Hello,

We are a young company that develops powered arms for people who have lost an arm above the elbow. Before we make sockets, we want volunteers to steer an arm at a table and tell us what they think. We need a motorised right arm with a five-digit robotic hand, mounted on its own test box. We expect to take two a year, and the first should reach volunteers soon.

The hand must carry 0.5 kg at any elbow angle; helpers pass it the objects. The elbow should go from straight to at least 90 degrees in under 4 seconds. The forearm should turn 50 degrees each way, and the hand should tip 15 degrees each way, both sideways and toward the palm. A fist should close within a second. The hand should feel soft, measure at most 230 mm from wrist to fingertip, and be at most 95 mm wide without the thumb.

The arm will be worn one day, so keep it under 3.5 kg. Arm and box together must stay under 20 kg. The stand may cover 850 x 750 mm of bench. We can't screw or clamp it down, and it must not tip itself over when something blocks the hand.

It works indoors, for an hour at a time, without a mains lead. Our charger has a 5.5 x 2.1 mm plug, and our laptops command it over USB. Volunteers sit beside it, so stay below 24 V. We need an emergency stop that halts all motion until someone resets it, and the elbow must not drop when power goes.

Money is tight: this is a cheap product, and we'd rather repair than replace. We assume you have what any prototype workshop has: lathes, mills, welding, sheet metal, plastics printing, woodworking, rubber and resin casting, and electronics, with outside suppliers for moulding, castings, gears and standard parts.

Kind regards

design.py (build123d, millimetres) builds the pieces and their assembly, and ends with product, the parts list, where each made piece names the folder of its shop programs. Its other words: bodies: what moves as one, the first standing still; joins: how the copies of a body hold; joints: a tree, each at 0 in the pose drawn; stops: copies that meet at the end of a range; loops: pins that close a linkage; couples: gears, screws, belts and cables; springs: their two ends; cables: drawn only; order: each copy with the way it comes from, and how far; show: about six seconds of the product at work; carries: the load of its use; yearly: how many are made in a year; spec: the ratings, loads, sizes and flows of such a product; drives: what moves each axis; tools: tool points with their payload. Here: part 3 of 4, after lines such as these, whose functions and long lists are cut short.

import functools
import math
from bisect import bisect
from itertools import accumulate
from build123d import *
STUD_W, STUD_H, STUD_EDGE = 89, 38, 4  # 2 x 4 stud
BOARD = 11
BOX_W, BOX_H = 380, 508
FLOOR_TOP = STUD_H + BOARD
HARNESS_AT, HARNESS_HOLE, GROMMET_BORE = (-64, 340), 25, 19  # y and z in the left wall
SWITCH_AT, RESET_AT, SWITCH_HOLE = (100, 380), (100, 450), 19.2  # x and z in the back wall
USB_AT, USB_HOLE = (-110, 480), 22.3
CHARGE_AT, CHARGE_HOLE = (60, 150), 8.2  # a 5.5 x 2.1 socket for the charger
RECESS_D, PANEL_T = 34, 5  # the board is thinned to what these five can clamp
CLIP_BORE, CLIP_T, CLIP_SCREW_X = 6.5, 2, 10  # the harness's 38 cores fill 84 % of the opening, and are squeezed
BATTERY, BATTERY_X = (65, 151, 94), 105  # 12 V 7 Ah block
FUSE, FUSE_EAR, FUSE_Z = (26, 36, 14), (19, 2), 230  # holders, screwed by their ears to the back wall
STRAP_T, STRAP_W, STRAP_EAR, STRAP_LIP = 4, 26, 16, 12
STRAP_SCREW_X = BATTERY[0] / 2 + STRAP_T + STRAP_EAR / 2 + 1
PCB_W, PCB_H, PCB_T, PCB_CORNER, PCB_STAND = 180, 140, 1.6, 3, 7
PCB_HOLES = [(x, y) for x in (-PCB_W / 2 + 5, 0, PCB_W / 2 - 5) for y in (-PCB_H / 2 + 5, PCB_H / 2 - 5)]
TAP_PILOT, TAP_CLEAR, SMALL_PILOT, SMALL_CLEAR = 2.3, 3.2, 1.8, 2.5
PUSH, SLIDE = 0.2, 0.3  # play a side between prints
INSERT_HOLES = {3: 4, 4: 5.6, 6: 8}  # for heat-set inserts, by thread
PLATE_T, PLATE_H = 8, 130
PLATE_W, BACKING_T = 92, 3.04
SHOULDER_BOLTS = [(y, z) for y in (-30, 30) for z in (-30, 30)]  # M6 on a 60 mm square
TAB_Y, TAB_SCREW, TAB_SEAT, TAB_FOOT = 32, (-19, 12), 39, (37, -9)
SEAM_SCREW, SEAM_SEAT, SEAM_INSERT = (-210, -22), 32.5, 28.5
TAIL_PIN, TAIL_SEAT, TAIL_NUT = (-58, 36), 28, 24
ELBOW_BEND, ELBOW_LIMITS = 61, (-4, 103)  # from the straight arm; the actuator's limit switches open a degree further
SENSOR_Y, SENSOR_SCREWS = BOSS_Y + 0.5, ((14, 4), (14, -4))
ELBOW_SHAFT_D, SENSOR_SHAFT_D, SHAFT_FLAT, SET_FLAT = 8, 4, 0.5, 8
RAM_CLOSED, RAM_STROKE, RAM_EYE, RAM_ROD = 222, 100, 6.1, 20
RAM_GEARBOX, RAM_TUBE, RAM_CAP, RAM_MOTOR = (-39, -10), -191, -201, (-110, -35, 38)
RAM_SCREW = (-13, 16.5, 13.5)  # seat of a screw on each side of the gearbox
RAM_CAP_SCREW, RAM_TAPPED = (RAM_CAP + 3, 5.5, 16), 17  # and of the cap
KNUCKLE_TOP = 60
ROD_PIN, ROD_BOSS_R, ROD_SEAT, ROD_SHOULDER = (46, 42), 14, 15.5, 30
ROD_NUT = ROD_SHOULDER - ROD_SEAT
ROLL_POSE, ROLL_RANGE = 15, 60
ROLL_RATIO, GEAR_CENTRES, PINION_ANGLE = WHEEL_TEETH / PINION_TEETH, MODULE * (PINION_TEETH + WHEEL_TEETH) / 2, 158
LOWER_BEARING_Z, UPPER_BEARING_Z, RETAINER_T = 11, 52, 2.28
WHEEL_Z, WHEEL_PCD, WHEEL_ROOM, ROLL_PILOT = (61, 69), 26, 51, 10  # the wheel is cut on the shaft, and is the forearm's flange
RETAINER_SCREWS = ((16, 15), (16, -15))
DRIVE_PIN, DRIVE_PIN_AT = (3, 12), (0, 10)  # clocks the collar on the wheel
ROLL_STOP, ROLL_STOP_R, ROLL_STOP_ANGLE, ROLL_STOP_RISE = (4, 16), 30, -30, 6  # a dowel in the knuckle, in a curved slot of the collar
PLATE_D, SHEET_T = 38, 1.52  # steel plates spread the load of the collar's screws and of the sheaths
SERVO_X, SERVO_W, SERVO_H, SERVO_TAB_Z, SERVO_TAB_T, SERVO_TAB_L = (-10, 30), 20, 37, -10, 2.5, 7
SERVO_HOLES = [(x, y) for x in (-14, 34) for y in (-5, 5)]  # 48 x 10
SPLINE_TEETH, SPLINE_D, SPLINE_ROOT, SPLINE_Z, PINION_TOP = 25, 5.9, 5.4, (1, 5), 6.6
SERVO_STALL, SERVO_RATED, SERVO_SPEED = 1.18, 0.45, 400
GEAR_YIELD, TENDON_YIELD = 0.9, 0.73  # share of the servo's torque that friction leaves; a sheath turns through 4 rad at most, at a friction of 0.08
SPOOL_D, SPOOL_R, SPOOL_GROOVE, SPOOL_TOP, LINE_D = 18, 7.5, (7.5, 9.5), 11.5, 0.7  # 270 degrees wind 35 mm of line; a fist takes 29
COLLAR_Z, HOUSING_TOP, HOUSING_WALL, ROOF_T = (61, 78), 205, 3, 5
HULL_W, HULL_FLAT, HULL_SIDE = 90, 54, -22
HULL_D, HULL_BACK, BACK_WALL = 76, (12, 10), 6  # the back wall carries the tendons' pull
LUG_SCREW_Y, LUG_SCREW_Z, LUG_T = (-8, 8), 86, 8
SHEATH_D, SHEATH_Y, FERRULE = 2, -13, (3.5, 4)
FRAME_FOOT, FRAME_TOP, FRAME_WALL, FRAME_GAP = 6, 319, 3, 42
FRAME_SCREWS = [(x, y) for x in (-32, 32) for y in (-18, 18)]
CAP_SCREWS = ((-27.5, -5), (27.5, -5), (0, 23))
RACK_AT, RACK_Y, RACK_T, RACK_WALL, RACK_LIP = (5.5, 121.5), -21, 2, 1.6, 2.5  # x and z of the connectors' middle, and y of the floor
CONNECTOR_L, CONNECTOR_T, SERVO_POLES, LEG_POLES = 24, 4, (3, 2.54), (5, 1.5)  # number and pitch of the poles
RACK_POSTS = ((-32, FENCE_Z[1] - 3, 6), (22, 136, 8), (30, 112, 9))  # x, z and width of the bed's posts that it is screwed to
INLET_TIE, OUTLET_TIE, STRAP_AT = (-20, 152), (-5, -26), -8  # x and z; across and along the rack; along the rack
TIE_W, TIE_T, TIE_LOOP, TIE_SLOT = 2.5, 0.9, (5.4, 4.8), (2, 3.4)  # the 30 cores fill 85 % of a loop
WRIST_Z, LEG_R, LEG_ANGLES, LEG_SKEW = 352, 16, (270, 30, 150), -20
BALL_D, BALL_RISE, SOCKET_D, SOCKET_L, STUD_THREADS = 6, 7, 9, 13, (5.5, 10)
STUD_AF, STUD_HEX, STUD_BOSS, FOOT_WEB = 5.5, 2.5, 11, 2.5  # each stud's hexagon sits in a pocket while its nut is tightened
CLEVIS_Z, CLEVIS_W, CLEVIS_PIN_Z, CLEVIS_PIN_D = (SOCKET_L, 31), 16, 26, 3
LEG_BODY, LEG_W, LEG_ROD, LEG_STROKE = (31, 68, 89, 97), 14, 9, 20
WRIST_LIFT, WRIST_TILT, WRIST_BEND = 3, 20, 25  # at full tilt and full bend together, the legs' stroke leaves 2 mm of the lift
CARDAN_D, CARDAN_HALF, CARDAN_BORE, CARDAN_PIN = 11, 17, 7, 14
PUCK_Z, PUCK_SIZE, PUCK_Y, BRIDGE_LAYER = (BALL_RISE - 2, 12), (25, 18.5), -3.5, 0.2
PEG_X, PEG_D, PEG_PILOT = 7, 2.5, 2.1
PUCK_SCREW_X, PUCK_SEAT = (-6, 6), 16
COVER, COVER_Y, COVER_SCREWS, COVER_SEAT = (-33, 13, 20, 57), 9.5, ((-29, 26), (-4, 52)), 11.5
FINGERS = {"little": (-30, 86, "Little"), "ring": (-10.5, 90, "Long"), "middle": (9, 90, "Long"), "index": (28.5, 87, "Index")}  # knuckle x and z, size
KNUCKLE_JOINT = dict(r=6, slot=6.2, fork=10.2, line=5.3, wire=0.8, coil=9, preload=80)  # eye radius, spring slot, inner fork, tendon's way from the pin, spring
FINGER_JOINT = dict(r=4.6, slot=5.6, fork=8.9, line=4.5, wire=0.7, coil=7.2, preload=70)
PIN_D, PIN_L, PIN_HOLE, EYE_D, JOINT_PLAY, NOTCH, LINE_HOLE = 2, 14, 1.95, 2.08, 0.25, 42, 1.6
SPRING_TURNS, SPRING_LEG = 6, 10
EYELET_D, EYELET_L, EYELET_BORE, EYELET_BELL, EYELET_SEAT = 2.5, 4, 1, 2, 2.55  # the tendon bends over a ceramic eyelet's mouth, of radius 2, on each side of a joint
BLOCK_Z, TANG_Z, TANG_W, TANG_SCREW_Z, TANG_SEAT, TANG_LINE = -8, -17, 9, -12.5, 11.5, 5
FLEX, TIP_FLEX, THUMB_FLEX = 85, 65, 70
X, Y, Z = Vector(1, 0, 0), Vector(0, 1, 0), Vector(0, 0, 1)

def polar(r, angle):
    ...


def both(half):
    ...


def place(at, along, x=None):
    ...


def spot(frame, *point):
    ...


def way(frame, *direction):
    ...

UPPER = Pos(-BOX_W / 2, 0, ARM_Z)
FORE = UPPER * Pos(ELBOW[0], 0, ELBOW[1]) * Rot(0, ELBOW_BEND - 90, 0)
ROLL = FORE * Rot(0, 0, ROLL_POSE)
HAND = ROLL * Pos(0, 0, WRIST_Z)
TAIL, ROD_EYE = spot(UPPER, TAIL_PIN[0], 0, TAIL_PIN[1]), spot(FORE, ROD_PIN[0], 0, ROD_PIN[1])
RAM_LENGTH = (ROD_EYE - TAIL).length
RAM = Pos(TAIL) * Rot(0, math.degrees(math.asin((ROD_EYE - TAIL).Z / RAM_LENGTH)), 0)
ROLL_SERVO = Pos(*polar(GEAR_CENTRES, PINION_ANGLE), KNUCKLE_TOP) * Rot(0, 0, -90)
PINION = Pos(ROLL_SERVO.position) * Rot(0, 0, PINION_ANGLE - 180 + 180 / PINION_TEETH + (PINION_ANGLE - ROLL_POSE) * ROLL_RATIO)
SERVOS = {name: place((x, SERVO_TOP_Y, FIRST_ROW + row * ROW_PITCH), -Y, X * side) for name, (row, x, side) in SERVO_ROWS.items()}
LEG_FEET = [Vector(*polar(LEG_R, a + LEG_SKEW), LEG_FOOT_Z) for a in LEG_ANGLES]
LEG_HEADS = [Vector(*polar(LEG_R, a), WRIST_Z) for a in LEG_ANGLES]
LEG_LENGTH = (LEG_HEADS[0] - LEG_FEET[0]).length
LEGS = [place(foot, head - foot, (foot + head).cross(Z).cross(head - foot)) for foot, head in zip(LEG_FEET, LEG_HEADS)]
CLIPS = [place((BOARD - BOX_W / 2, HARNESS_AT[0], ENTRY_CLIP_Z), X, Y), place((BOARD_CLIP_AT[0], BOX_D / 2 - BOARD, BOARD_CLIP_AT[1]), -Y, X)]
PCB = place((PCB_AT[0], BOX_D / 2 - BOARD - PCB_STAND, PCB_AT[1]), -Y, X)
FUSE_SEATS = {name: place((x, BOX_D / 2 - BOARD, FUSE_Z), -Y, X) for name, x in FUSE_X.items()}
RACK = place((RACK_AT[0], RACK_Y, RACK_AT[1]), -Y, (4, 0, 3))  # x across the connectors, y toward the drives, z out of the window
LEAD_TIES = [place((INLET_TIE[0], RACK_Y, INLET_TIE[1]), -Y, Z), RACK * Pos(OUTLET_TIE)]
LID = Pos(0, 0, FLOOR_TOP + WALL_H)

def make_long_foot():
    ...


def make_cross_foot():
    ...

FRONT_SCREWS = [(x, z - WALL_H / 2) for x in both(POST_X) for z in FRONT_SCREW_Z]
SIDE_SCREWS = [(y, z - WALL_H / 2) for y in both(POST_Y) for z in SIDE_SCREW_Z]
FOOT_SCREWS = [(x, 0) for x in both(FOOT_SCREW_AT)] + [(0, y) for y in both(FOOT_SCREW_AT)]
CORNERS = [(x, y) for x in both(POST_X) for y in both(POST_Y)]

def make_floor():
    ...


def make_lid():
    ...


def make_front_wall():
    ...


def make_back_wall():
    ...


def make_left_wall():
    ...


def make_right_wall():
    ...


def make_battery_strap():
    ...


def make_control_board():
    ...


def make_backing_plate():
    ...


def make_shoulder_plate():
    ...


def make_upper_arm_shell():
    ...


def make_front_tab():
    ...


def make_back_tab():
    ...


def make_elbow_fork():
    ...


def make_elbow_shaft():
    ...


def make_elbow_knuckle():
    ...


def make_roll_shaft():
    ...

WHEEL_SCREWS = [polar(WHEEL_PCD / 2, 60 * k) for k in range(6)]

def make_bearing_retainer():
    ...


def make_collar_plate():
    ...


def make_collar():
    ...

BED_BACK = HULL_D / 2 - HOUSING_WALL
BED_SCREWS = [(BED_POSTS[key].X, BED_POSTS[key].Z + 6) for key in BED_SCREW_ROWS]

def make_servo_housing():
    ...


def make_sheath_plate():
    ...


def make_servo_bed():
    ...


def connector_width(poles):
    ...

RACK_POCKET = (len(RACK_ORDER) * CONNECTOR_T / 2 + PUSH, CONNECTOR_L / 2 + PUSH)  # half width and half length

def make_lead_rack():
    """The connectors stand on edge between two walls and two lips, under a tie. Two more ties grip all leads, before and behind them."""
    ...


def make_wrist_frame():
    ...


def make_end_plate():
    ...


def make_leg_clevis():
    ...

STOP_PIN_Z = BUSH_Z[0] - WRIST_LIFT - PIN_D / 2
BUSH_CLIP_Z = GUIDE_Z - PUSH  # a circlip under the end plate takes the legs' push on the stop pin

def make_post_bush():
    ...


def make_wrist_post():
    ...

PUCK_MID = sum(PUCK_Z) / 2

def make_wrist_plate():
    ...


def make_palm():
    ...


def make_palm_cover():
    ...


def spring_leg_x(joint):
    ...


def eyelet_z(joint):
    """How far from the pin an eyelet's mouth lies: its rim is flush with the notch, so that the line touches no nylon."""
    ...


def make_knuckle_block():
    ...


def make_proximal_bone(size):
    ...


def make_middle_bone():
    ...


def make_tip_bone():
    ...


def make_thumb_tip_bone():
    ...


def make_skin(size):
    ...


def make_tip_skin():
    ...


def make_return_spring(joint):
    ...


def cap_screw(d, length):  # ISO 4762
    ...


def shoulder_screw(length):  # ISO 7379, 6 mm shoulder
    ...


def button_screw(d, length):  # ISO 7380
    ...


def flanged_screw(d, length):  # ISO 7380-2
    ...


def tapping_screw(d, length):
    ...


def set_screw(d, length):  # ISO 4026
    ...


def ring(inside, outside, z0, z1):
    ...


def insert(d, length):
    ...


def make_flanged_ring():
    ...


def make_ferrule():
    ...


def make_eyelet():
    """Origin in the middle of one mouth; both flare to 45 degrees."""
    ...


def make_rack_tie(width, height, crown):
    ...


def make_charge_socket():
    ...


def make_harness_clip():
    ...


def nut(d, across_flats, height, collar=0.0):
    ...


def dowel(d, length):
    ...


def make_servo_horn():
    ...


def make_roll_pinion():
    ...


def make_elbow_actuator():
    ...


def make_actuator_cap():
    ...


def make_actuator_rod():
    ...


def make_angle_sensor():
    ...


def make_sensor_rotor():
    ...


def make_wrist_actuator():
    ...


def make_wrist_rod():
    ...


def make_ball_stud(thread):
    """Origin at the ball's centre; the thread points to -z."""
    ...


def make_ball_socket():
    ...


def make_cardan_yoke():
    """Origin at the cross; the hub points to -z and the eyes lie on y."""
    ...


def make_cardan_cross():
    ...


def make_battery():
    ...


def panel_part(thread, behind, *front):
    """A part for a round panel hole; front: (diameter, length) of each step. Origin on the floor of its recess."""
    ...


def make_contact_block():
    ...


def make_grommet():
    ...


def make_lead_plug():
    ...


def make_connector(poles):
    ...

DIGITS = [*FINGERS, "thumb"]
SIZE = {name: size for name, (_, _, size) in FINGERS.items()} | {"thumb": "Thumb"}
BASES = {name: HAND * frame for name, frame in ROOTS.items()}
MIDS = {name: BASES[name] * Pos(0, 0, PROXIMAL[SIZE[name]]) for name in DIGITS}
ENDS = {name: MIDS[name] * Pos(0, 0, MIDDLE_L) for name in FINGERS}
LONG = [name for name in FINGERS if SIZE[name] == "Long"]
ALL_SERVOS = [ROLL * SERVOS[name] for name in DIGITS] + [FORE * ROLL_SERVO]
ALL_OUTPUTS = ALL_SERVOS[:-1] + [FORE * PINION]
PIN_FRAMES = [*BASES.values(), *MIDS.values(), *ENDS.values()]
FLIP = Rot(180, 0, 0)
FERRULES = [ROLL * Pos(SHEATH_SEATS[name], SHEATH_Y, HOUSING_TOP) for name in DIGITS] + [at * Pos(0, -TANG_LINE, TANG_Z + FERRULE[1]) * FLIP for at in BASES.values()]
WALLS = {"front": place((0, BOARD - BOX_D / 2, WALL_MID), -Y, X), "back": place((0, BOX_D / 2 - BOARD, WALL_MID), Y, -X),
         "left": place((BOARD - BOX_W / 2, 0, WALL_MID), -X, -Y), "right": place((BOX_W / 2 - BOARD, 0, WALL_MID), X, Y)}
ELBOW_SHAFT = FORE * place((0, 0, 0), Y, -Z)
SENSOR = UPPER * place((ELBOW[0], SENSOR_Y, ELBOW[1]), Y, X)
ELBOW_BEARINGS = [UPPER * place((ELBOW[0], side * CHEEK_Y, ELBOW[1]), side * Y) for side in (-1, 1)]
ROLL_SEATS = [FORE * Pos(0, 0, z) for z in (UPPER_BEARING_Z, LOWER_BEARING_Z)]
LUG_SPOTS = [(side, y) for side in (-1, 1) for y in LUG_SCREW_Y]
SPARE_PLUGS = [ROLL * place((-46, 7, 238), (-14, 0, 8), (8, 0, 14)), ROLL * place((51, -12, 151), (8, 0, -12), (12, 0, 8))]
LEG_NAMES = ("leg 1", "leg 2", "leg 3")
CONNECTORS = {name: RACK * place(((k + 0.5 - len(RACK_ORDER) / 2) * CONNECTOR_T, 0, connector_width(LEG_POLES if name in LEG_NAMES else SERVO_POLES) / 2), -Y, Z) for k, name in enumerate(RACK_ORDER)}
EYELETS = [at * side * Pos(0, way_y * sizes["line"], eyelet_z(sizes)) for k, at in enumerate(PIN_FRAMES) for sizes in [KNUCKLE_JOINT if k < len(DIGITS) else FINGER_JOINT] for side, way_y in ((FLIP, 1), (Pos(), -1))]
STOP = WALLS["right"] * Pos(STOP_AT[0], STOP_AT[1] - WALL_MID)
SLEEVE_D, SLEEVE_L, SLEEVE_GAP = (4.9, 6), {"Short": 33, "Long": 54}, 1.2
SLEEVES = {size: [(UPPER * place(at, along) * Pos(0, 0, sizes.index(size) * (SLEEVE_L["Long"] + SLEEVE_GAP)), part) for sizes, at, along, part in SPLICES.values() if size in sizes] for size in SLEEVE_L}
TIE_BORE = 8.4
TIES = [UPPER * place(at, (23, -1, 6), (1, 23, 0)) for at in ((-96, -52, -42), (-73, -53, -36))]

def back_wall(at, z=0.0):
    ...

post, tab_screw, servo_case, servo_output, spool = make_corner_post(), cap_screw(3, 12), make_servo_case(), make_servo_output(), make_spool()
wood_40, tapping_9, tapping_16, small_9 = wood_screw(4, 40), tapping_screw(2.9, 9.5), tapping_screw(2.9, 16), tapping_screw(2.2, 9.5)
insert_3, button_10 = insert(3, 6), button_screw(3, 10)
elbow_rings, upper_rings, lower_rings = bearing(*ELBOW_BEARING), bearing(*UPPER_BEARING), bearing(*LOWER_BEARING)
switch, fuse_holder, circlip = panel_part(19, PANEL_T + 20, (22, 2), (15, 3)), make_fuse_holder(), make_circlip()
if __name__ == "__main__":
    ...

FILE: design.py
    ball_socket, yoke, pin_14 = make_ball_socket(), make_cardan_yoke(), dowel(PIN_D, PIN_L)
    assembly = Compound(children=[
        Pos(0, 0, 0) * make_long_foot(),  # Long foot-1
        Rot(0, 0, 90) * make_cross_foot(),  # Cross foot-1
        Pos(0, 0, STUD_H) * make_floor(),  # Floor-1
        *[Pos(x, y, FLOOR_TOP) * post for x, y in CORNERS],  # Corner post
        WALLS["front"] * make_front_wall(),  # Front wall-1
        WALLS["back"] * make_back_wall(),  # Back wall-1
        WALLS["left"] * make_left_wall(),  # Left wall-1
        WALLS["right"] * make_right_wall(),  # Right wall-1
        LID * make_lid(),  # Lid-1
        *[WALLS[w] * Pos(x, y, BOARD) * wood_40 for w in WALLS for x, y in (FRONT_SCREWS if w in ("front", "back") else SIDE_SCREWS)],  # Wall screw
        *[Pos(x, y, STUD_H) * FLIP * wood_40 for x, y in CORNERS],  # Post screw
        *[Pos(x, y, FLOOR_TOP) * wood_40 for x, y in FOOT_SCREWS],  # Foot screw
        Pos(BATTERY_X, 0, FLOOR_TOP) * make_battery(),  # Battery-1
        Pos(BATTERY_X, 0, FLOOR_TOP) * make_battery_strap(),  # Battery strap-1
        *[Pos(BATTERY_X + x, 0, FLOOR_TOP + STRAP_T) * wood_40 for x in both(STRAP_SCREW_X)],  # Strap screw
        PCB * make_control_board(),  # Control board-1
        *[PCB * Pos(x, y) * s for s in [ring(TAP_CLEAR, 7, -PCB_STAND, 0)] for x, y in PCB_HOLES],  # Board spacer
        *[PCB * Pos(x, y, PCB_T) * tapping_16 for x, y in PCB_HOLES],  # Board screw
        STOP * Pos(0, 0, PANEL_T) * panel_part(22, PANEL_T + 10, (29, 6), (20, 8), (40, 12)),  # Stop button-1
        STOP * FLIP * make_contact_block(),  # Stop contacts-1
        back_wall(SWITCH_AT, PANEL_T) * switch,  # Main switch-1
        back_wall(RESET_AT, PANEL_T) * switch,  # Reset button-1
        *[back_wall(at) * FLIP * s for s in [nut(19, 22, 3)] for at in (SWITCH_AT, RESET_AT)],  # Switch nut
        back_wall(USB_AT, PANEL_T) * panel_part(22, PANEL_T + 18, (28, 3)),  # USB socket-1
        back_wall(USB_AT) * FLIP * nut(22, 26, 4),  # USB nut-1
        back_wall(CHARGE_AT, PANEL_T) * make_charge_socket(),  # Charge socket-1
        back_wall(CHARGE_AT) * FLIP * nut(8, 11, 2),  # Charge nut-1
        FUSE_SEATS["battery"] * fuse_holder,  # Battery fuse-1
        FUSE_SEATS["charge"] * fuse_holder,  # Charge fuse-1
        *[at * Pos(-FUSE_EAR[0], 0, FUSE_EAR[1]) * tapping_9 for at in FUSE_SEATS.values()],  # Fuse screw
        *[at * s for s in [make_harness_clip()] for at in CLIPS],  # Harness clip
        *[at * Pos(x, 0, CLIP_T) * tapping_9 for at in CLIPS for x in both(CLIP_SCREW_X)],  # Clip screw
        place((-BOX_W / 2, *HARNESS_AT), -X) * make_grommet(),  # Grommet-1
        UPPER * place((BOARD, 0, 0), X, Y) * make_backing_plate(),  # Backing plate-1
        UPPER * make_shoulder_plate(),  # Shoulder plate-1
        *[UPPER * place((BOARD + BACKING_T, y, z), X) * s for s in [cap_screw(6, 35)] for y, z in SHOULDER_BOLTS],  # Shoulder bolt
        *[UPPER * place((-PLATE_T, y, z), X) * s for s in [insert(6, 12)] for y, z in SHOULDER_BOLTS],  # Shoulder insert
        UPPER * make_upper_arm_shell(),  # Upper arm shell-1
        UPPER * make_front_tab(),  # Front tab-1
        UPPER * make_back_tab(),  # Back tab-1
        *[UPPER * place((TAB_SCREW[0], side * TAB_Y, TAB_SCREW[1]), side * Y) * insert_3 for side in (-1, 1)],  # Tab insert
        *[UPPER * place((TAB_SCREW[0], side * TAB_SEAT, TAB_SCREW[1]), side * Y) * tab_screw for side in (-1, 1)],  # Tab screw
        *[UPPER * place((-3, y, TAB_FOOT[1]), X) * s for s in [tapping_screw(2.9, 13)] for y in both(TAB_FOOT[0])],  # Tab foot screw
        UPPER * make_elbow_fork(),  # Elbow fork-1
        *[UPPER * place((SEAM_SCREW[0], side * (SEAM_INSERT - 1), SEAM_SCREW[1]), side * Y) * s for s in [insert(4, 6)] for side in (-1, 1)],  # Seam insert
        *[UPPER * place((SEAM_SCREW[0], side * SEAM_SEAT, SEAM_SCREW[1]), side * Y) * s for s in [ring(4.3, 9, 0, 0.8)] for side in (-1, 1)],  # Seam washer
        *[UPPER * place((SEAM_SCREW[0], side * (SEAM_SEAT + 0.8), SEAM_SCREW[1]), side * Y) * s for s in [button_screw(4, 12)] for side in (-1, 1)],  # Seam screw
        RAM * make_elbow_actuator(),  # Elbow actuator-1
        RAM * make_actuator_cap(),  # Actuator cap-1
        *[RAM * place((x, y, z), X * side) * s for s in [cap_screw(3, 16)] for (x, half, z), side in ((RAM_SCREW, 1), (RAM_CAP_SCREW, -1)) for y in both(half)],  # Actuator screw
        RAM * Pos(-RAM_LENGTH, 0, 0) * make_actuator_rod(),  # Actuator rod-1
        UPPER * place((TAIL_PIN[0], -TAIL_SEAT, TAIL_PIN[1]), -Y) * cap_screw(6, 60),  # Tail bolt-1
        FORE * place((ROD_PIN[0], -ROD_SEAT, ROD_PIN[1]), -Y) * shoulder_screw(ROD_SHOULDER),  # Rod bolt-1
        UPPER * place((TAIL_PIN[0], TAIL_NUT, TAIL_PIN[1]), Y, Z) * nut(6, 10, 5.2, 1.8),  # Tail nut-1
        FORE * place((ROD_PIN[0], ROD_NUT, ROD_PIN[1]), Y, X) * nut(5, 8, 4.7, 1.5),  # Rod nut-1
        *[at * elbow_rings[0] for at in ELBOW_BEARINGS],  # Elbow inner ring
        *[at * s for s in [make_flanged_ring()] for at in ELBOW_BEARINGS],  # Elbow outer ring
        ELBOW_SHAFT * make_elbow_shaft(),  # Elbow shaft-1
        FORE * place((0, 0, -12), -Z) * insert(4, 6),  # Hub insert-1
        FORE * place((0, 0, SHAFT_FLAT - ELBOW_SHAFT_D / 2 - 10), -Z) * set_screw(4, 10),  # Hub screw-1
        SENSOR * make_angle_sensor(),  # Angle sensor-1
        ELBOW_SHAFT * Pos(0, 0, SENSOR_Y) * make_sensor_rotor(),  # Sensor rotor-1
        *[SENSOR * Pos(x, y, 1.6) * s for s in [tapping_screw(2.2, 6.5)] for x, y in SENSOR_SCREWS],  # Sensor screw
        FORE * make_elbow_knuckle(),  # Elbow knuckle-1
        FORE * Pos(*polar(ROLL_STOP_R, ROLL_STOP_ANGLE), KNUCKLE_TOP + ROLL_STOP_RISE - ROLL_STOP[1]) * dowel(*ROLL_STOP),  # Roll stop-1
        ROLL * make_roll_shaft(),  # Roll shaft-1
        ROLL * Pos(*DRIVE_PIN_AT, WHEEL_Z[1] - DRIVE_PIN[1] / 2) * dowel(*DRIVE_PIN),  # Drive pin-1
        ROLL_SEATS[0] * upper_rings[0],  # Upper inner ring-1
        ROLL_SEATS[0] * upper_rings[1],  # Upper outer ring-1
        ROLL_SEATS[1] * lower_rings[0],  # Lower inner ring-1
        ROLL_SEATS[1] * lower_rings[1],  # Lower outer ring-1
        ROLL_SEATS[0] * circlip,  # Circlip-1
        FORE * Pos(0, 0, UPPER_BEARING_Z + 5) * make_bearing_retainer(),  # Bearing retainer-1

        *[FORE * Pos(x, y, UPPER_BEARING_Z + 5 + RETAINER_T) * tapping_9 for x, y in RETAINER_SCREWS],  # Retainer screw
        *[at * servo_case for at in ALL_SERVOS],  # Servo
        *[at * servo_output for at in ALL_OUTPUTS],  # Servo output
        *[at * Pos(x, y, SERVO_TAB_Z + SERVO_TAB_T) * tapping_9 for at in ALL_SERVOS for x, y in SERVO_HOLES],  # Servo screw
        *[at * s for s in [make_servo_horn()] for at in ALL_OUTPUTS[:-1]],  # Servo horn
        *[at * Pos(0, 0, SPOOL_TOP) * s for s in [flanged_screw(3, 12)] for at in ALL_OUTPUTS[:-1]],  # Horn screw
        *[ROLL * SERVOS[name] * spool for name in ("little", "index", "thumb")],  # White spool
        ROLL * SERVOS["ring"] * spool,  # Black spool-1
        ROLL * SERVOS["middle"] * spool,  # Red spool-1
        FORE * PINION * make_roll_pinion(),  # Roll pinion-1
        FORE * PINION * Pos(0, 0, PINION_TOP) * button_screw(3, 6),  # Pinion screw-1
        ROLL * make_collar(),  # Collar-1
        ROLL * Pos(0, 0, COLLAR_Z[1]) * make_collar_plate(),  # Collar plate-1
        *[ROLL * Pos(x, y, COLLAR_Z[1] + SHEET_T) * s for s in [button_screw(3, 16)] for x, y in WHEEL_SCREWS],  # Wheel screw
        *[ROLL * place((side * (HULL_W / 2 - HOUSING_WALL - PUSH), y, LUG_SCREW_Z), side * X) * insert_3 for side, y in LUG_SPOTS],  # Collar insert
        *[ROLL * place((side * HULL_W / 2, y, LUG_SCREW_Z), side * X) * button_10 for side, y in LUG_SPOTS],  # Collar screw
        ROLL * make_servo_housing(),  # Servo housing-1
        ROLL * make_servo_bed(),  # Servo bed-1
        *[ROLL * place((x, BED_BACK + BACK_WALL, z), Y) * tapping_16 for x, z in BED_SCREWS],  # Bed screw
        ROLL * make_lead_rack(),  # Lead rack-1
        *[ROLL * place((x, RACK_Y, z), -Y) * tapping_9 for x, z, _ in RACK_POSTS],  # Rack screw
        ROLL * Pos(0, SHEATH_Y, HOUSING_TOP - SHEET_T) * make_sheath_plate(),  # Sheath plate-1
        *[at * s for s in [make_ferrule()] for at in FERRULES],  # Ferrule
        ROLL * make_wrist_frame(),  # Wrist frame-1
        *[ROLL * Pos(x, y, HOUSING_TOP) * insert_3 for x, y in FRAME_SCREWS],  # Frame insert
        *[ROLL * Pos(x, y, HOUSING_TOP + FRAME_FOOT - 2.5) * s for s in [cap_screw(3, 10)] for x, y in FRAME_SCREWS],  # Frame screw
        *[ROLL * Pos(at.X, at.Y, HOUSING_TOP + FRAME_FOOT - FOOT_WEB) * FLIP * s for s in [nut(3, 5.5, 2.4)] for at in LEG_FEET],  # Foot nut
        *[ROLL * Pos(at) * s for s in [make_ball_stud(STUD_THREADS[0])] for at in LEG_FEET],  # Foot stud
        *[ROLL * at * ball_socket for at in LEGS],  # Foot socket
        *[ROLL * at * s for s in [make_leg_clevis()] for at in LEGS],  # Leg clevis
        *[ROLL * at * Pos(0, 0, CLEVIS_Z[0] + 4) * button_10 for at in LEGS],  # Clevis screw
        *[ROLL * at * place((0, -CLEVIS_W / 2, CLEVIS_PIN_Z), Y) * s for s in [dowel(CLEVIS_PIN_D, CLEVIS_W)] for at in LEGS],  # Clevis pin
        *[ROLL * at * s for s in [make_wrist_actuator()] for at in LEGS],  # Wrist actuator
        *[ROLL * at * s for s in [make_wrist_rod()] for at in LEGS],  # Wrist rod
        *[ROLL * at * Pos(0, 0, LEG_LENGTH) * FLIP * ball_socket for at in LEGS],  # Head socket
        *[ROLL * Pos(at) * FLIP * s for s in [make_ball_stud(STUD_THREADS[1])] for at in LEG_HEADS],  # Head stud
        *[HAND * Pos(at.X, at.Y, PUCK_Z[1]) * s for s in [nut(3, 5.5, 2.4, 1.6)] for at in LEG_HEADS],  # Stud nut
        ROLL * make_end_plate(),  # End plate-1
        *[ROLL * Pos(x, y, FRAME_TOP + 4) * s for s in [tapping_screw(2.9, 13)] for x, y in CAP_SCREWS],  # End plate screw
        ROLL * make_post_bush(),  # Post bush-1
        ROLL * Pos(0, 0, BUSH_CLIP_Z) * circlip,  # Circlip-2
        ROLL * make_wrist_post(),  # Wrist post-1
        ROLL * place((0, -6, STOP_PIN_Z), Y) * dowel(PIN_D, 12),  # Stop pin-1
        ROLL * place((0, -5, WRIST_Z - CARDAN_PIN), Y) * dowel(PIN_D, 10),  # Post pin-1
        HAND * yoke,  # Cardan yoke-1
        HAND * Rot(0, 0, 90) * FLIP * yoke,  # Cardan yoke-2
        HAND * make_cardan_cross(),  # Cardan cross-1
        HAND * make_wrist_plate(),  # Wrist plate-1
        HAND * place((-8, 0, CARDAN_PIN), X) * dowel(PIN_D, 16),  # Cardan pin-1
        HAND * make_palm(),  # Palm-1
        HAND * place((PEG_X, -24, PUCK_MID), -Y) * set_screw(PEG_D, 8),  # Palm peg-1
        *[HAND * place((x, PUCK_SEAT, PUCK_MID), Y) * small_9 for x in PUCK_SCREW_X],  # Palm screw
        HAND * make_palm_cover(),  # Palm cover-1
        *[HAND * place((x, COVER_SEAT, z), Y) * small_9 for x, z in COVER_SCREWS],  # Cover screw
        *[at * s for s in [make_knuckle_block()] for at in BASES.values()],  # Knuckle block
        *[at * place((0, TANG_SEAT, TANG_SCREW_Z), Y) * s for s in [tapping_screw(2.2, 13)] for at in BASES.values()],  # Tang screw
        BASES["little"] * make_proximal_bone("Little"),  # Little bone-1
        *[BASES[name] * s for s in [make_proximal_bone("Long")] for name in LONG],  # Long bone
        BASES["index"] * make_proximal_bone("Index"),  # Index bone-1
        BASES["thumb"] * make_proximal_bone("Thumb"),  # Thumb bone-1
        *[MIDS[name] * s for s in [make_middle_bone()] for name in FINGERS],  # Middle bone
        *[at * s for s in [make_tip_bone()] for at in ENDS.values()],  # Tip bone
        MIDS["thumb"] * make_thumb_tip_bone(),  # Thumb tip bone-1
        MIDS["little"] * make_skin("Little"),  # Little skin-1
        *[MIDS[name] * s for s in [make_skin("Long")] for name in LONG],  # Long skin
        MIDS["index"] * make_skin("Index"),  # Index skin-1
        MIDS["thumb"] * make_skin("Thumb"),  # Thumb skin-1
        *[at * s for s in [make_tip_skin()] for at in ENDS.values()],  # Tip skin
        *[at * place((-PIN_L / 2, 0, 0), X) * pin_14 for at in PIN_FRAMES],  # Finger pin
        *[at * s for s in [make_return_spring(KNUCKLE_JOINT)] for at in BASES.values()],  # Knuckle spring
        *[at * s for s in [make_return_spring(FINGER_JOINT)] for at in [*MIDS.values(), *ENDS.values()]],  # Joint spring
        *[at * s for s in [make_eyelet()] for at in EYELETS],  # Eyelet
        *[ROLL * CONNECTORS[name] * s for s in [make_connector(SERVO_POLES)] for name in DIGITS],  # Servo connector
        *[ROLL * CONNECTORS[name] * s for s in [make_connector(LEG_POLES)] for name in LEG_NAMES],  # Leg connector
        ROLL * RACK * Pos(0, STRAP_AT) * make_rack_tie(2 * (RACK_POCKET[0] + RACK_WALL), connector_width(SERVO_POLES), 0),  # Connector tie-1
        *[ROLL * at * s for s in [make_rack_tie(*TIE_LOOP, TIE_LOOP[0] / 2 - 0.1)] for at in LEAD_TIES],  # Lead tie
        *[at * s for s in [make_lead_plug()] for at in SPARE_PLUGS],  # Test plug
        *[at * s for s in [ring(*SLEEVE_D, 0, SLEEVE_L["Short"])] for at, _ in SLEEVES["Short"]],  # Short sleeve
        *[at * s for s in [ring(*SLEEVE_D, 0, SLEEVE_L["Long"])] for at, _ in SLEEVES["Long"]],  # Long sleeve
        *[at * s for s in [ring(TIE_BORE, TIE_BORE + 2 * TIE_T, *both(TIE_W / 2))] for at in TIES],  # Cable tie
    ])


# ---- The product
def copies(name, first, last=None):
    """copies("Pin", 3) are Pin-1 to Pin-3; copies("Pin", 2, 4) are Pin-2 to Pin-4."""
    return [f"{name}-{k}" for k in (range(1, first + 1) if last is None else range(first, last + 1))]


def xyz(v):
    return [round(c, 4) for c in v]


def made(folder, material, finish, **more):
    return {"folder": folder, "material": material, "finish": finish, **more}


def bought(name, finish=None, material=None, grams=None, *threads):
    listed = [{"male": male, "d": d, "pitch": pitch, "from": list(a), "to": list(b)} for male, d, pitch, a, b in threads]
    return {k: v for k, v in {"bought": name, "finish": finish, "material": material, "grams": grams, "threads": listed}.items() if v}


def put(names, frame=None, direction=None, travel=30, **more):
    step = {"put": [names] if isinstance(names, str) else names, **more}
    return step | {"from": xyz(way(frame, *direction)), "travel": travel} if direction else step


def moves(frame, *steps):
    return [xyz(way(frame, *step) * Vector(step).length) for step in steps]


def group(name, *steps):
    return {"group": name, "steps": list(steps)}


def joint(name, kind, on, mover, frame, at, axis, span=None):
    entry = {"name": name, "type": kind, "on": on, "moves": mover, "at": xyz(spot(frame, *at)), "axis": xyz(way(frame, *axis))}
    return entry | {"range": span} if span else entry


WORLD, ORIGIN = Location(), (0, 0, 0)
UP, DOWN, FRONT, BACK, LEFT, RIGHT = (0, 0, 1), (0, 0, -1), (0, -1, 0), (0, 1, 0), (-1, 0, 0), (1, 0, 0)
WHITE, RED, BLACK, GREY, FLESH, OSB, STUD = "#eeeeea plastic", "#b8281c plastic", "#141416 plastic", "#83878e plastic", "#d39a6e plastic", "plywood", "pine"
SPOOLS = {"little": "White spool-1", "ring": "Black spool-1", "middle": "Red spool-1", "index": "White spool-2", "thumb": "White spool-3"}
SERVO = "standard servo 6 V, 0.45 N m rated, 1.18 N m and 2.5 A at stall, 270 degrees, metal gears, 25T spline"
RAM_UNIT = "linear actuator 12 V 20 W, 300 N, 35 mm/s, stroke 100, lead screw, limit switches, IP54"
LEG_UNIT = "micro linear actuator 12 V, 64 N and 15 mm/s at 0.3 A, 0.4 A at stall, stroke 20, lead screw, potentiometer"
BALL_UNIT = "axial ball joint M3, steel, swaged socket"  # the legs pull as well as push
STOP_UNIT = "emergency stop button 22 mm, latching, NC contact 24 V 3 A"

pieces = {
    "Long foot": made("long_foot", "pine", STUD), "Cross foot": made("cross_foot", "pine", STUD), "Corner post": made("corner_post", "pine", STUD),
    **{name: made(name.lower().replace(" ", "_"), "plywood", OSB) for name in ("Floor", "Lid", "Front wall", "Back wall", "Left wall", "Right wall")},
    **{name: made(name.lower().replace(" ", "_"), "PLA", finish) for name, finish in {
        "Battery strap": BLACK, "Shoulder plate": BLACK, "Upper arm shell": WHITE, "Front tab": RED, "Back tab": RED, "Elbow fork": RED, "Collar": WHITE,
        "Wrist frame": BLACK, "End plate": BLACK, "Leg clevis": RED, "Wrist plate": WHITE, "Palm": WHITE, "Palm cover": WHITE}.items()},
    # these four stand round warm servos
    **{name: made(name.lower().replace(" ", "_"), "PETG", finish) for name, finish in {"Elbow knuckle": GREY, "Servo housing": RED, "Servo bed": BLACK, "Lead rack": BLACK}.items()},
    **{name: made(name.lower().replace(" ", "_"), "PA12", WHITE) for name in ("Knuckle block", "Little bone", "Long bone", "Index bone", "Thumb bone", "Middle bone", "Tip bone", "Thumb tip bone")},
    "White spool": made("spool", "PA12", "#cfd2d6 plastic"), "Black spool": made("spool", "PA12", BLACK), "Red spool": made("spool", "PA12", RED),
    **{f"{name} skin": made(f"{name} skin".lower().replace(" ", "_"), "silicone", FLESH) for name in ("Little", "Long", "Index", "Thumb", "Tip")},
    **{name: made(name.lower().replace(" ", "_"), "spring steel", "steel", flexible=True) for name in ("Knuckle spring", "Joint spring")},
    "Backing plate": made("backing_plate", "aluminium 5052-H32", "aluminium"), "Bearing retainer": made("bearing_retainer", "aluminium 5052-H32", "aluminium"),
    "Collar plate": made("collar_plate", "stainless steel 304", "steel"), "Sheath plate": made("sheath_plate", "stainless steel 304", "steel"),
    "Elbow shaft": made("elbow_shaft", "free-cutting steel 11SMnPb30", "steel"), "Wrist post": made("wrist_post", "free-cutting steel 11SMnPb30", "steel"), "Post bush": made("post_bush", "brass C360", "brass"),
    "Roll shaft": made("roll_shaft", "aluminium 7075-T6", "aluminium", threads=[{"male": False, "d": 3, "pitch": 0.5, "from": [x, y, WHEEL_Z[1]], "to": [x, y, WHEEL_Z[0]]} for x, y in WHEEL_SCREWS]),
    "Control board": made("control_board", "FR4", "green"),
    **{name: bought("WOOD 4x40", "dark grey paint") for name in ("Wall screw", "Post screw", "Foot screw", "Strap screw")},
    **{name: bought("TAPPING 2.9x9.5") for name in ("Retainer screw", "Servo screw", "Clip screw", "Fuse screw", "Rack screw")},
    **{name: bought("TAPPING 2.9x13") for name in ("Tab foot screw", "End plate screw")},
    **{name: bought("TAPPING 2.2x9.5") for name in ("Palm screw", "Cover screw")}, "Tang screw": bought("TAPPING 2.2x13"),
    **{name: bought("INSERT M3x6") for name in ("Tab insert", "Collar insert", "Frame insert")},
    **{name: bought(f"heat-set insert M{d} x {length}, for a hole of {INSERT_HOLES[d]}", "brass", "brass C360", grams, (False, d, pitch, ORIGIN, (0, 0, -length)))
       for name, d, pitch, length, grams in (("Shoulder insert", 6, 1, 12, 2.8), ("Seam insert", 4, 0.7, 6, 0.8), ("Hub insert", 4, 0.7, 6, 0.8))},
    "Board screw": bought("TAPPING 2.9x16"), "Bed screw": bought("TAPPING 2.9x16"), "Sensor screw": bought("TAPPING 2.2x6.5"), "Board spacer": bought("nylon spacer 3.2 x 7 x 7", WHITE, "PA6", 0.3),
    "Shoulder bolt": bought("ISO4762 M6x35"), "Tab screw": bought("ISO4762 M3x12", "blackened steel"),
    "Seam washer": bought("ISO7089 M4"), "Seam screw": bought("ISO7380 M4x12"),
    "Tail bolt": bought("ISO4762 M6x60"), "Tail nut": bought("ISO7040 M6"), "Rod nut": bought("ISO7040 M5"),
    "Rod bolt": bought("shoulder screw ISO 7379, 6 x 30, M5", "blackened steel", "alloy steel 42CrMo4", 10, (True, 5, 0.8, (0, 0, -ROD_SHOULDER), (0, 0, -ROD_SHOULDER - 9.5))),
    # hub, pinion, horn, wheel and clevis screws, the foot nuts and the head sockets are set with thread-locker
    "Hub screw": bought("ISO4026 M4x10"), "Pinion screw": bought("ISO7380 M3x6"), "Wheel screw": bought("ISO7380 M3x16"), "Foot nut": bought("ISO4032 M3"),
    "Horn screw": bought("flanged button screw ISO 7380-2, M3 x 12", "steel", "stainless steel 304", 0.8, (True, 3, 0.5, ORIGIN, (0, 0, -12))),
    "Servo horn": bought("round servo horn 20 mm, 25T spline", "black paint", "aluminium 6061-T6", 2), "Roll pinion": bought("servo gear, module 0.8, 24 teeth, 25T spline", "brass", "brass C360", 12),
    "Collar screw": bought("ISO7380 M3x10", "blackened steel"), "Clevis screw": bought("ISO7380 M3x10"), "Frame screw": bought("ISO4762 M3x10"), "Stud nut": bought("ISO10511 M3"),
    **{name: bought(f"spring pin ISO 8752, {d} x {length}", "blackened steel", "spring steel", grams) for name, d, length, grams in (("Stop pin", 2, 12, 0.2), ("Post pin", 2, 10, 0.2), ("Drive pin", *DRIVE_PIN, 0.4))},
    "Roll stop": bought("grooved pin ISO 8741, 4 x 16", "steel", "steel C45", 1.6),
    "Palm peg": bought("thread-forming set screw 2.5 x 8", "blackened steel", "alloy steel 42CrMo4", 0.2, (True, PEG_D, -0.45, (0, 0, 0), (0, 0, -8))),
    "Clevis pin": bought("grooved pin ISO 8741, 3 x 16", "steel", "steel C45", 0.9), "Cardan pin": bought("grooved pin ISO 8741, 2 x 16", "steel", "steel C45", 0.4),
    "Finger pin": bought("knurled hinge pin 2 x 14, knurl 2 long at one end", "steel", "stainless steel 304", 0.35),
    **{f"{where} {side} ring": bought(f"BEARING {size}") for where, size in (("Upper", 6801), ("Lower", 6800)) for side in ("inner", "outer")},
    **{f"Elbow {side} ring": bought("flanged ball bearing F608, 8 x 22 x 7", "steel", "bearing steel 100Cr6", grams) for side, grams in (("inner", 4), ("outer", 9))},
    "Ferrule": bought("Bowden ferrule 3.5 x 4 for a 2 mm sheath", "brass", "brass C360", 0.2),
    "Eyelet": bought("ceramic line-guide eyelet 2.5 x 4, bore 1, mouths radiused and polished", WHITE, "ceramic", 0.06),
    "Circlip": bought("circlip DIN 471 12 x 1", "blackened steel", "spring steel", 0.5) | {"flexible": True},
    "Servo": bought(SERVO, BLACK, "ABS", 52), "Servo output": bought(SERVO, "brass", "brass C360", 3, (False, 3, 0.5, (0, 0, SPLINE_Z[1]), (0, 0, SPLINE_Z[1] - 6))),
    "Elbow actuator": bought(RAM_UNIT, "#b9c0cb paint", "aluminium 6063-T6", 690, *((False, 3, 0.5, (x, y, z), (x - side * RAM_TAPPED, y, z))
                                                                                    for (x, half, z), side in ((RAM_SCREW, 1), ((RAM_TUBE, *RAM_CAP_SCREW[1:]), -1)) for y in both(half))),
    "Actuator cap": bought(RAM_UNIT, BLACK, "PA6", 10), "Actuator rod": bought(RAM_UNIT, "aluminium", "aluminium 6063-T6", 90),
    "Actuator screw": bought("ISO4762 M3x16", "blackened steel"),  # these come fitted
    "Wrist actuator": bought(LEG_UNIT, "aluminium", "aluminium 6063-T6", 28),
    "Wrist rod": bought(LEG_UNIT, GREY, "aluminium 6063-T6", 6, (True, 3, 0.5, (0, 0, LEG_LENGTH - SOCKET_L), (0, 0, LEG_LENGTH - SOCKET_L + 6))),
    **{f"{end} stud": bought(unit, "steel", "steel C45", 1.8, (True, 3, 0.5, (0, 0, -BALL_RISE), (0, 0, -BALL_RISE - thread)))
       for end, unit, thread in (("Foot", BALL_UNIT, STUD_THREADS[0]), ("Head", f"{BALL_UNIT}, long stud", STUD_THREADS[1]))},
    "Foot socket": bought(BALL_UNIT, "chrome", "steel C45", 5, (False, 3, 0.5, (0, 0, SOCKET_L), (0, 0, SOCKET_L - 8))),
    "Head socket": bought(f"{BALL_UNIT}, long stud", "#83878e paint", "steel C45", 5, (False, 3, 0.5, (0, 0, SOCKET_L), (0, 0, SOCKET_L - 8))),
    "Cardan yoke": bought("cardan joint 11 x 34, bores 5", "chrome", "steel C45", 7), "Cardan cross": bought("cardan joint 11 x 34, bores 5", "steel", "steel C45", 1),
    "Angle sensor": bought("hollow-shaft potentiometer module 10k, 5 V, 4 mm D bore", "green", "FR4", 2), "Sensor rotor": bought("hollow-shaft potentiometer module 10k, 5 V, 4 mm D bore", WHITE, "PA6", 0.2),
    "Battery": bought("sealed lead-acid battery 12 V 7 Ah", BLACK, "ABS", 2100),
    "Stop button": bought(STOP_UNIT, "#d01818 plastic", "PA6", 25, (True, 22, 1, (0, 0, -2), (0, 0, -PANEL_T - 10))),
    "Stop contacts": bought(STOP_UNIT, BLACK, "PA6", 25, (False, 22, 1, (0, 0, 0), (0, 0, 12))),
    "Main switch": bought("latching panel switch M19, 24 V 20 A", "steel", "brass C360", 25, (True, 19, 1, (0, 0, -2), (0, 0, -PANEL_T - 20))),
    "Reset button": bought("momentary panel switch M19, 24 V 5 A", "steel", "brass C360", 25, (True, 19, 1, (0, 0, -2), (0, 0, -PANEL_T - 20))),
    "Switch nut": bought("panel nut M19 x 1", "steel", "brass C360", 3, (False, 19, 1, (0, 0, 0), (0, 0, 3))),
    "USB socket": bought("USB panel socket M22 with lead, 5 V", BLACK, "PA6", 20, (True, 22, 1, (0, 0, -2), (0, 0, -PANEL_T - 18))),
    "USB nut": bought("panel nut M22 x 1", BLACK, "PA6", 2, (False, 22, 1, (0, 0, 0), (0, 0, 4))),
    "Battery fuse": bought("inline blade fuse holder with fuse, 20 A 32 V", BLACK, "PA6", 12), "Harness clip": bought("nylon saddle clip 6.5 mm", WHITE, "PA6", 1.5),
    "Charge socket": bought("JACK 5.5x2.1"), "Charge nut": bought("panel nut M8 x 1", "steel", "brass C360", 1, (False, 8, 1, (0, 0, 0), (0, 0, 2))),
    "Charge fuse": bought("inline blade fuse holder with fuse, 3 A 32 V", BLACK, "PA6", 12),
    "Servo connector": bought("3-way wire-to-wire connector 2.54, keyed, 3 A", BLACK, "PA6", 1), "Leg connector": bought("5-way wire-to-wire connector 1.5, keyed, 1 A", BLACK, "PA6", 1),
    "Cable tie": bought("cable tie 2.5 x 100, cut off", "#2a2a48 plastic", "PA6", 0.1),
    "Connector tie": bought("cable tie 2.5 x 140, cut off", BLACK, "PA6", 0.3), "Lead tie": bought("cable tie 2.5 x 60, cut off", BLACK, "PA6", 0.1),
    "Grommet": bought("rubber grommet 19 x 25, groove 11", "black rubber", "rubber", 4), "Test plug": bought("2-pin plug 2.54", BLACK, "PA6", 0.3),
    **{f"{size} sleeve": bought(f"wire splice under heat-shrink sleeve 6 x {length}", "#2a7ad8 plastic", "PVC", round(length / 60, 1)) for size, length in SLEEVE_L.items()},
}

bodies = {
    "frame": ["Upper arm shell-1", "Elbow fork-1"],
    "ram": ["Elbow actuator-1", "Actuator cap-1", *copies("Actuator screw", 4)], "ram rod": ["Actuator rod-1"],
    "knuckle": ["Elbow knuckle-1", "Elbow shaft-1", "Hub insert-1", "Hub screw-1", "Sensor rotor-1", *copies("Elbow inner ring", 2), "Rod bolt-1", "Rod nut-1", "Upper outer ring-1",
                "Lower outer ring-1", "Bearing retainer-1", *copies("Retainer screw", 2), "Roll stop-1", "Servo-6", *copies("Servo screw", 21, 24),
                *(f"{size} sleeve-{k}" for size, spots in SLEEVES.items() for k, (_, part) in enumerate(spots, 1) if part == "knuckle")],
    "roll pinion": ["Roll pinion-1", "Servo output-6", "Pinion screw-1"],
    "forearm": ["Servo housing-1", "Collar-1", "Roll shaft-1", "Drive pin-1", "Upper inner ring-1", "Lower inner ring-1", "Circlip-1", "Collar plate-1", *copies("Wheel screw", 6), *copies("Collar insert", 4),
                *copies("Collar screw", 4), "Servo bed-1", *copies("Bed screw", 4), *copies("Servo", 5), *copies("Servo screw", 20), "Wrist frame-1", *copies("Frame insert", 4),
                *copies("Frame screw", 4), *copies("Foot nut", 3), *copies("Foot stud", 3), "End plate-1", "Post bush-1", *copies("End plate screw", 3), *copies("Test plug", 2),
                *copies("Servo connector", 5), *copies("Leg connector", 3), "Sheath plate-1", *copies("Ferrule", 5), "Circlip-2", "Lead rack-1", *copies("Rack screw", 3), "Connector tie-1", *copies("Lead tie", 2)],
    "post": ["Wrist post-1", "Stop pin-1", "Post pin-1", "Cardan yoke-1"], "cross": ["Cardan cross-1"],
    "hand": ["Palm-1", "Wrist plate-1", "Cardan yoke-2", "Cardan pin-1", *copies("Head stud", 3), *copies("Stud nut", 3), "Palm peg-1", *copies("Palm screw", 2), "Palm cover-1",
             *copies("Cover screw", 2), *copies("Knuckle block", 5), *copies("Tang screw", 5), *copies("Ferrule", 6, 10)],
}
joins = [
    ["Cross foot-1", "Long foot-1", "glue"], *[["Lid-1", f"{wall} wall-1", "rests"] for wall in ("Front", "Back", "Left", "Right")],
    *[[name, host, "press"] for kind, count, host in (("Shoulder insert", 4, "Upper arm shell-1"), ("Tab insert", 2, "Upper arm shell-1"), ("Seam insert", 2, "Elbow fork-1"),
                                                      ("Elbow outer ring", 2, "Elbow fork-1"), ("Hub insert", 1, "Elbow knuckle-1"), ("Upper outer ring", 1, "Elbow knuckle-1"),
                                                      ("Roll stop", 1, "Elbow knuckle-1"), ("Drive pin", 1, "Roll shaft-1"), ("Upper inner ring", 1, "Roll shaft-1"), ("Lower inner ring", 1, "Roll shaft-1"),
                                                      ("Collar insert", 4, "Collar-1"), ("Frame insert", 4, "Servo housing-1"), ("Post bush", 1, "End plate-1"),
                                                      ("Stop pin", 1, "Wrist post-1"), ("Post pin", 1, "Wrist post-1"), ("Cardan pin", 1, "Wrist plate-1")) for name in copies(kind, count)],
    *[[name, "Lead rack-1", "tie"] for name in ("Connector tie-1", *copies("Lead tie", 2))],
]
joints = [
    joint("elbow", "hinge", "frame", "knuckle", FORE, ORIGIN, BACK, [limit - ELBOW_BEND for limit in ELBOW_LIMITS]),
    joint("ram swing", "hinge", "frame", "ram", RAM, ORIGIN, BACK, [-7.5, 1.5]),  # as far as the elbow swings it
    joint("ram stroke", "slide", "ram", "ram rod", RAM, (RAM_CAP, 0, 0), LEFT, [round(RAM_CLOSED + s - RAM_LENGTH, 2) for s in (0, RAM_STROKE)]),
    joint("roll", "hinge", "knuckle", "forearm", FORE, (0, 0, UPPER_BEARING_Z), UP, [-ROLL_RANGE, ROLL_RANGE]),
    joint("roll servo", "hinge", "knuckle", "roll pinion", FORE * ROLL_SERVO, ORIGIN, UP),
    joint("wrist lift", "slide", "forearm", "post", ROLL, (0, 0, STOP_PIN_Z), UP, [-WRIST_LIFT, WRIST_LIFT]),
    joint("wrist tilt", "hinge", "post", "cross", HAND, ORIGIN, BACK, [-WRIST_TILT, WRIST_TILT]),
    joint("wrist bend", "hinge", "cross", "hand", HAND, ORIGIN, RIGHT, [-WRIST_BEND, WRIST_BEND]),
]
loops = [{"between": ["ram rod", "knuckle"], "at": xyz(ROD_EYE), "axis": [0, 1, 0]}]
stops = [{"joint": "wrist lift", "at": at, "between": [name, "Post bush-1"]} for at, name in zip(both(WRIST_LIFT), ("Cardan yoke-1", "Stop pin-1"))]
stops += [{"joint": "roll", "at": at, "between": ["Collar-1", "Roll stop-1"]} for at in both(ROLL_RANGE)]
couples = [{"follows": "roll servo", "drive": "roll", "ratio": -ROLL_RATIO, "between": ["Roll pinion-1", "Roll shaft-1"]}]
drives = [
    {"joint": "elbow", "by": ["Elbow actuator-1", "Actuator rod-1"], "rated": 7.8, "peak": 7.8, "speed": 32},  # the 300 N that its driver allows, on the shortest lever, 26 mm; 14 N m with the arm level and 18 at most
    {"joint": "roll", "by": ["Servo-6", "Servo output-6"], "speed": int(SERVO_SPEED / ROLL_RATIO),
     "rated": round(SERVO_RATED * ROLL_RATIO * GEAR_YIELD, 1), "peak": round(SERVO_STALL * ROLL_RATIO * GEAR_YIELD, 2)},
    # all three legs (64 N, 15 mm/s, 16 mm from the centre) drive each of the wrist's axes; one is named for each
    {"joint": "wrist bend", "by": ["Wrist actuator-1", "Wrist rod-1"], "rated": 1.0, "peak": 1.5, "speed": 53},
    {"joint": "wrist tilt", "by": ["Wrist actuator-2", "Wrist rod-2"], "rated": 0.88, "peak": 1.6, "speed": 60},
    {"joint": "wrist lift", "by": ["Wrist actuator-3", "Wrist rod-3"], "rated": 64, "peak": 190, "speed": 15},
]
springs, leg_steps, finger_steps, skin_steps = [], [], [], []

for k, leg in enumerate(LEGS, 1):
    frame = ROLL * leg
    bodies[f"leg {k}"] = [f"{name}-{k}" for name in ("Wrist actuator", "Leg clevis", "Clevis screw", "Clevis pin", "Foot socket")]
    bodies[f"leg rod {k}"] = [f"Wrist rod-{k}", f"Head socket-{k}"]
    joins.append([f"Clevis pin-{k}", f"Leg clevis-{k}", "press"])
    # a foot's ball allows more; its range is what the wrist asks of it
    joints += [joint(f"leg {k} foot", "ball", "forearm", f"leg {k}", frame, ORIGIN, UP, {"tilt": [-3, 3], "lean": [-3, 3], "turn": [-5, 5]}),
               joint(f"leg {k} stroke", "slide", f"leg {k}", f"leg rod {k}", frame, (0, 0, LEG_BODY[-1]), UP, [-LEG_STROKE / 2, LEG_STROKE / 2])]
    loops.append({"type": "ball", "between": [f"leg rod {k}", "hand"], "at": xyz(spot(frame, 0, 0, LEG_LENGTH)), "axis": xyz(way(frame, *UP))})
    leg_steps += [group(f"leg {k}", put([f"Foot socket-{k}", f"Foot stud-{k}"]), put(f"Leg clevis-{k}", frame, UP), put(f"Clevis screw-{k}", frame, UP),
                        put([f"Wrist actuator-{k}", f"Wrist rod-{k}"], frame, UP), put(f"Clevis pin-{k}", frame, FRONT))]


def tendon_draw(hinge, angle):
    """How much line a joint gives up as it bends by that angle: the eyelets' mouths come closer, and the line wraps on them."""
    out, along = hinge["line"] + EYELET_BORE / 2 + EYELET_BELL, eyelet_z(hinge) + polar(EYELET_BELL, 45)[1]
    cos, sin = polar(1, angle / 2)
    return 2 * (along * (1 - cos) + out * sin) - (EYELET_BELL + LINE_D / 2) * math.radians(angle)


# One tendon bends all joints of a digit. Springs and the thing gripped decide how they share its pull; the fixed ratios are those of the whole stroke
for k, name in enumerate(DIGITS, 1):
    size, thumb = SIZE[name], name == "thumb"
    n = LONG.index(name) + 1 if name in LONG else 1
    flex = THUMB_FLEX if thumb else FLEX
    # each phalanx: body, joint, frame of its pin, bone, pin, spring, the skin that bends there, sizes, travel
    chain = [(f"{name} proximal", name, BASES[name], f"{size} bone-{n}", f"Finger pin-{k}", f"Knuckle spring-{k}", None, KNUCKLE_JOINT, flex),
             (f"{name} middle", f"{name} middle joint", MIDS[name], "Thumb tip bone-1" if thumb else f"Middle bone-{k}", f"Finger pin-{k + 5}", f"Joint spring-{k}", f"{size} skin-{n}", FINGER_JOINT, flex)]
    if not thumb:
        chain.append((f"{name} tip", f"{name} tip joint", ENDS[name], f"Tip bone-{k}", f"Finger pin-{k + 10}", f"Joint spring-{k + 5}", f"Tip skin-{k}", FINGER_JOINT, TIP_FLEX))
    ratio = math.degrees(sum(tendon_draw(*link[-2:]) for link in chain) / SPOOL_R) / flex
    parent, parent_bone, steps = "hand", f"Knuckle block-{k}", [put(f"Knuckle block-{k}")]
    for j, (part, hinge, at, bone_name, pin, spring, skin, sizes, travel) in enumerate(chain):
        before, beyond = copies("Eyelet", 2 * (k + j * len(DIGITS)) - 1, 2 * (k + j * len(DIGITS)))
        bodies[part] = [bone_name, beyond]
        bodies[parent] += [pin, spring, before]
        joins += [[pin, parent_bone, "press"], [before, parent_bone, "glue"], [beyond, bone_name, "glue"]]
        joints.append(joint(hinge, "hinge", parent, part, at, ORIGIN, RIGHT, [0, travel]) | ({"flexes": skin} if skin else {}))
        x, y = spring_leg_x(sizes), sizes["coil"] / 2
        springs.append({"copy": spring, "from": [parent, xyz(spot(at, x, y, -SPRING_LEG))], "to": [part, xyz(spot(at, -x, y, SPRING_LEG))]})
        steps += [put(before, at, UP, 20), put(spring, at, UP), group(part, put(bone_name), put(beyond, at, DOWN, 20)), put(f"@{part}", at, UP), put(pin, at, RIGHT)]
        if skin:
            bodies[parent].append(skin)
            joins += [[skin, held, "press"] for held in (parent_bone, bone_name)]
            skin_steps.append(put(skin, at, UP, 110))
            couples.append({"follows": hinge, "drive": name, "ratio": round(travel / flex, 4), "cable": True})
        parent, parent_bone = part, bone_name
    finger_steps.append(group(name, *steps, put(f"Ferrule-{k + 5}", BASES[name], DOWN, 10)))
    bodies[f"{name} spool"] = [SPOOLS[name], f"Servo horn-{k}", f"Servo output-{k}", f"Horn screw-{k}"]
    joints.append(joint(f"{name} servo", "hinge", "forearm", f"{name} spool", ROLL * SERVOS[name], ORIGIN, UP))
    couples.append({"follows": f"{name} servo", "drive": name, "ratio": round(ratio * (1 if name == "little" else -1), 3), "cable": True})
    # rated with the digit straight, where the lever is shortest. In a fist it is 1.7 times as long, and each eyelet takes 7 % of the pull, so that half of the servo's reaches the tip
    lever = (KNUCKLE_JOINT["line"] + (EYELET_BORE - LINE_D) / 2) / SPOOL_R * TENDON_YIELD
    drives.append({"joint": name, "by": [f"Servo-{k}", f"Servo output-{k}"], "rated": round(SERVO_RATED * lever, 2), "peak": round(SERVO_STALL * lever, 2), "speed": round(SERVO_SPEED / ratio)})

order = [
    put("Long foot-1"), put("Cross foot-1", WORLD, UP, 50),
    group("base", put("Floor-1"), put(copies("Corner post", 4), WORLD, UP), put(copies("Post screw", 4), WORLD, DOWN, 50)), put("@base", WORLD, UP),
    put(copies("Foot screw", 4), WORLD, UP, 50), put("Battery-1", WORLD, UP), put("Battery strap-1", WORLD, UP, 110), put(copies("Strap screw", 2), WORLD, UP, 50),
    group("back", put("Back wall-1"), put(copies("Board spacer", 6), WORLD, FRONT), put("Control board-1", WORLD, FRONT), put(copies("Board screw", 6), WORLD, FRONT),
          put(["Reset button-1", "Main switch-1", "USB socket-1", "Charge socket-1"], WORLD, BACK, 40), put([*copies("Switch nut", 2), "USB nut-1", "Charge nut-1"], WORLD, FRONT),
          put(["Battery fuse-1", "Charge fuse-1"], WORLD, FRONT), put(copies("Fuse screw", 2), WORLD, FRONT)),
    put("@back", WORLD, BACK, 60), put(copies("Wall screw", 5, 8), WORLD, BACK, 50),
    put("Left wall-1", WORLD, LEFT), put(copies("Wall screw", 9, 12), WORLD, LEFT, 50), put("Grommet-1", WORLD, LEFT),
    group("fork", put("Elbow fork-1"), put("Seam insert-1", UPPER, FRONT), put("Seam insert-2", UPPER, BACK),
          *(put([f"Elbow outer ring-{k}", f"Elbow inner ring-{k}"], path=moves(UPPER, (0, 12 * side, 0), (-50, 0, 0))) for k, side in ((1, 1), (2, -1)))),

    group("upper arm", put("Upper arm shell-1"), put(copies("Shoulder insert", 4), UPPER, RIGHT),
          *(put(name, UPPER, side) for k, tab, side in ((1, "Front", FRONT), (2, "Back", BACK)) for name in (f"Tab insert-{k}", f"{tab} tab-1", f"Tab screw-{k}")),
          put("Shoulder plate-1", UPPER, RIGHT), put(copies("Tab foot screw", 2), UPPER, RIGHT),
          group("actuator", put(["Elbow actuator-1", "Actuator cap-1", "Actuator rod-1"]), put(copies("Actuator screw", 2), RAM, RIGHT, 20), put(copies("Actuator screw", 3, 4), RAM, LEFT, 20)),
          put("@actuator", path=moves(UPPER, (-25, 0, 0), (0, 0, 110))),
          put("Tail nut-1", UPPER, BACK), put("Tail bolt-1", UPPER, FRONT, 80),
          put("@fork", UPPER, LEFT, 160), *(put(f"Seam {name}-{k}", UPPER, side) for k, side in ((1, FRONT), (2, BACK)) for name in ("washer", "screw"))),
    put("@upper arm", UPPER, LEFT), put("Backing plate-1", UPPER, RIGHT), put(copies("Shoulder bolt", 4), UPPER, RIGHT, 45),
    group("spindle", put("Roll shaft-1"), put("Drive pin-1", FORE, UP), put("Bearing retainer-1", FORE, DOWN, 60), put(["Upper inner ring-1", "Upper outer ring-1"], FORE, DOWN, 55),
          put("Circlip-1", FORE, DOWN, 50), put(["Lower inner ring-1", "Lower outer ring-1"], FORE, DOWN)),
    group("knuckle", put("Elbow knuckle-1"), put("Hub insert-1", FORE, DOWN), put("Roll stop-1", FORE, UP), put(["Servo-6", "Servo output-6"], FORE, UP, 50), put(copies("Servo screw", 21, 24), FORE, UP),
          put("@spindle", FORE, UP, 65), put(copies("Retainer screw", 2), FORE, UP), put("Roll pinion-1", FORE, UP), put("Pinion screw-1", FORE, UP),
          group("collar", put("Collar-1"), put(copies("Collar insert", 2), ROLL, LEFT), put(copies("Collar insert", 3, 4), ROLL, RIGHT)), put("@collar", FORE, UP),
          put("Collar plate-1", FORE, UP), put(copies("Wheel screw", 6), FORE, UP)),
    put("@knuckle", UPPER, LEFT, 120), put("Elbow shaft-1", UPPER, BACK, 70), put("Hub screw-1", FORE, DOWN), put(["Angle sensor-1", "Sensor rotor-1"], UPPER, BACK), put(copies("Sensor screw", 2), UPPER, BACK),
    put("Rod nut-1", UPPER, BACK), put("Rod bolt-1", UPPER, FRONT, 60),
    group("bed", put("Servo bed-1"), *(put([f"Servo-{k}", f"Servo output-{k}"], ROLL, FRONT, 50) for k in range(1, 6)), put(copies("Servo screw", 20), ROLL, FRONT),
          put(copies("Servo horn", 5), ROLL, FRONT), put(list(SPOOLS.values()), ROLL, FRONT), put(copies("Horn screw", 5), ROLL, FRONT), put("Lead rack-1", ROLL, FRONT), put(copies("Rack screw", 3), ROLL, FRONT)),
    *leg_steps, *finger_steps,
    group("guide", put("End plate-1"), put("Post bush-1", ROLL, UP), put("Circlip-2", ROLL, DOWN), put("Wrist post-1", ROLL, UP, 50), put("Stop pin-1", ROLL, FRONT),
          put(["Cardan yoke-1", "Cardan cross-1", "Cardan yoke-2"], ROLL, UP), put("Post pin-1", ROLL, FRONT)),
    # The ball joints are nutted to the plate one by one, on the bench. The plate goes on with the legs run in; each leg is then run out in turn while its socket, which spins on its ball, is screwed on
    group("wrist plate", put("Wrist plate-1"), *(step for k in (1, 2, 3) for step in (put([f"Head socket-{k}", f"Head stud-{k}"], ROLL, DOWN), put(f"Stud nut-{k}", ROLL, UP)))),
    group("hand", put("Palm-1"), *(put(f"@{name}", BASES[name], UP, 120) for name in DIGITS), put(copies("Tang screw", 4), HAND, BACK), put("Tang screw-5", BASES["thumb"], BACK)),
    group("wrist frame", put("Wrist frame-1"), *(put(f"@{name}", ROLL, UP, 170) for name in LEG_NAMES), put(copies("Foot nut", 3), ROLL, DOWN)),
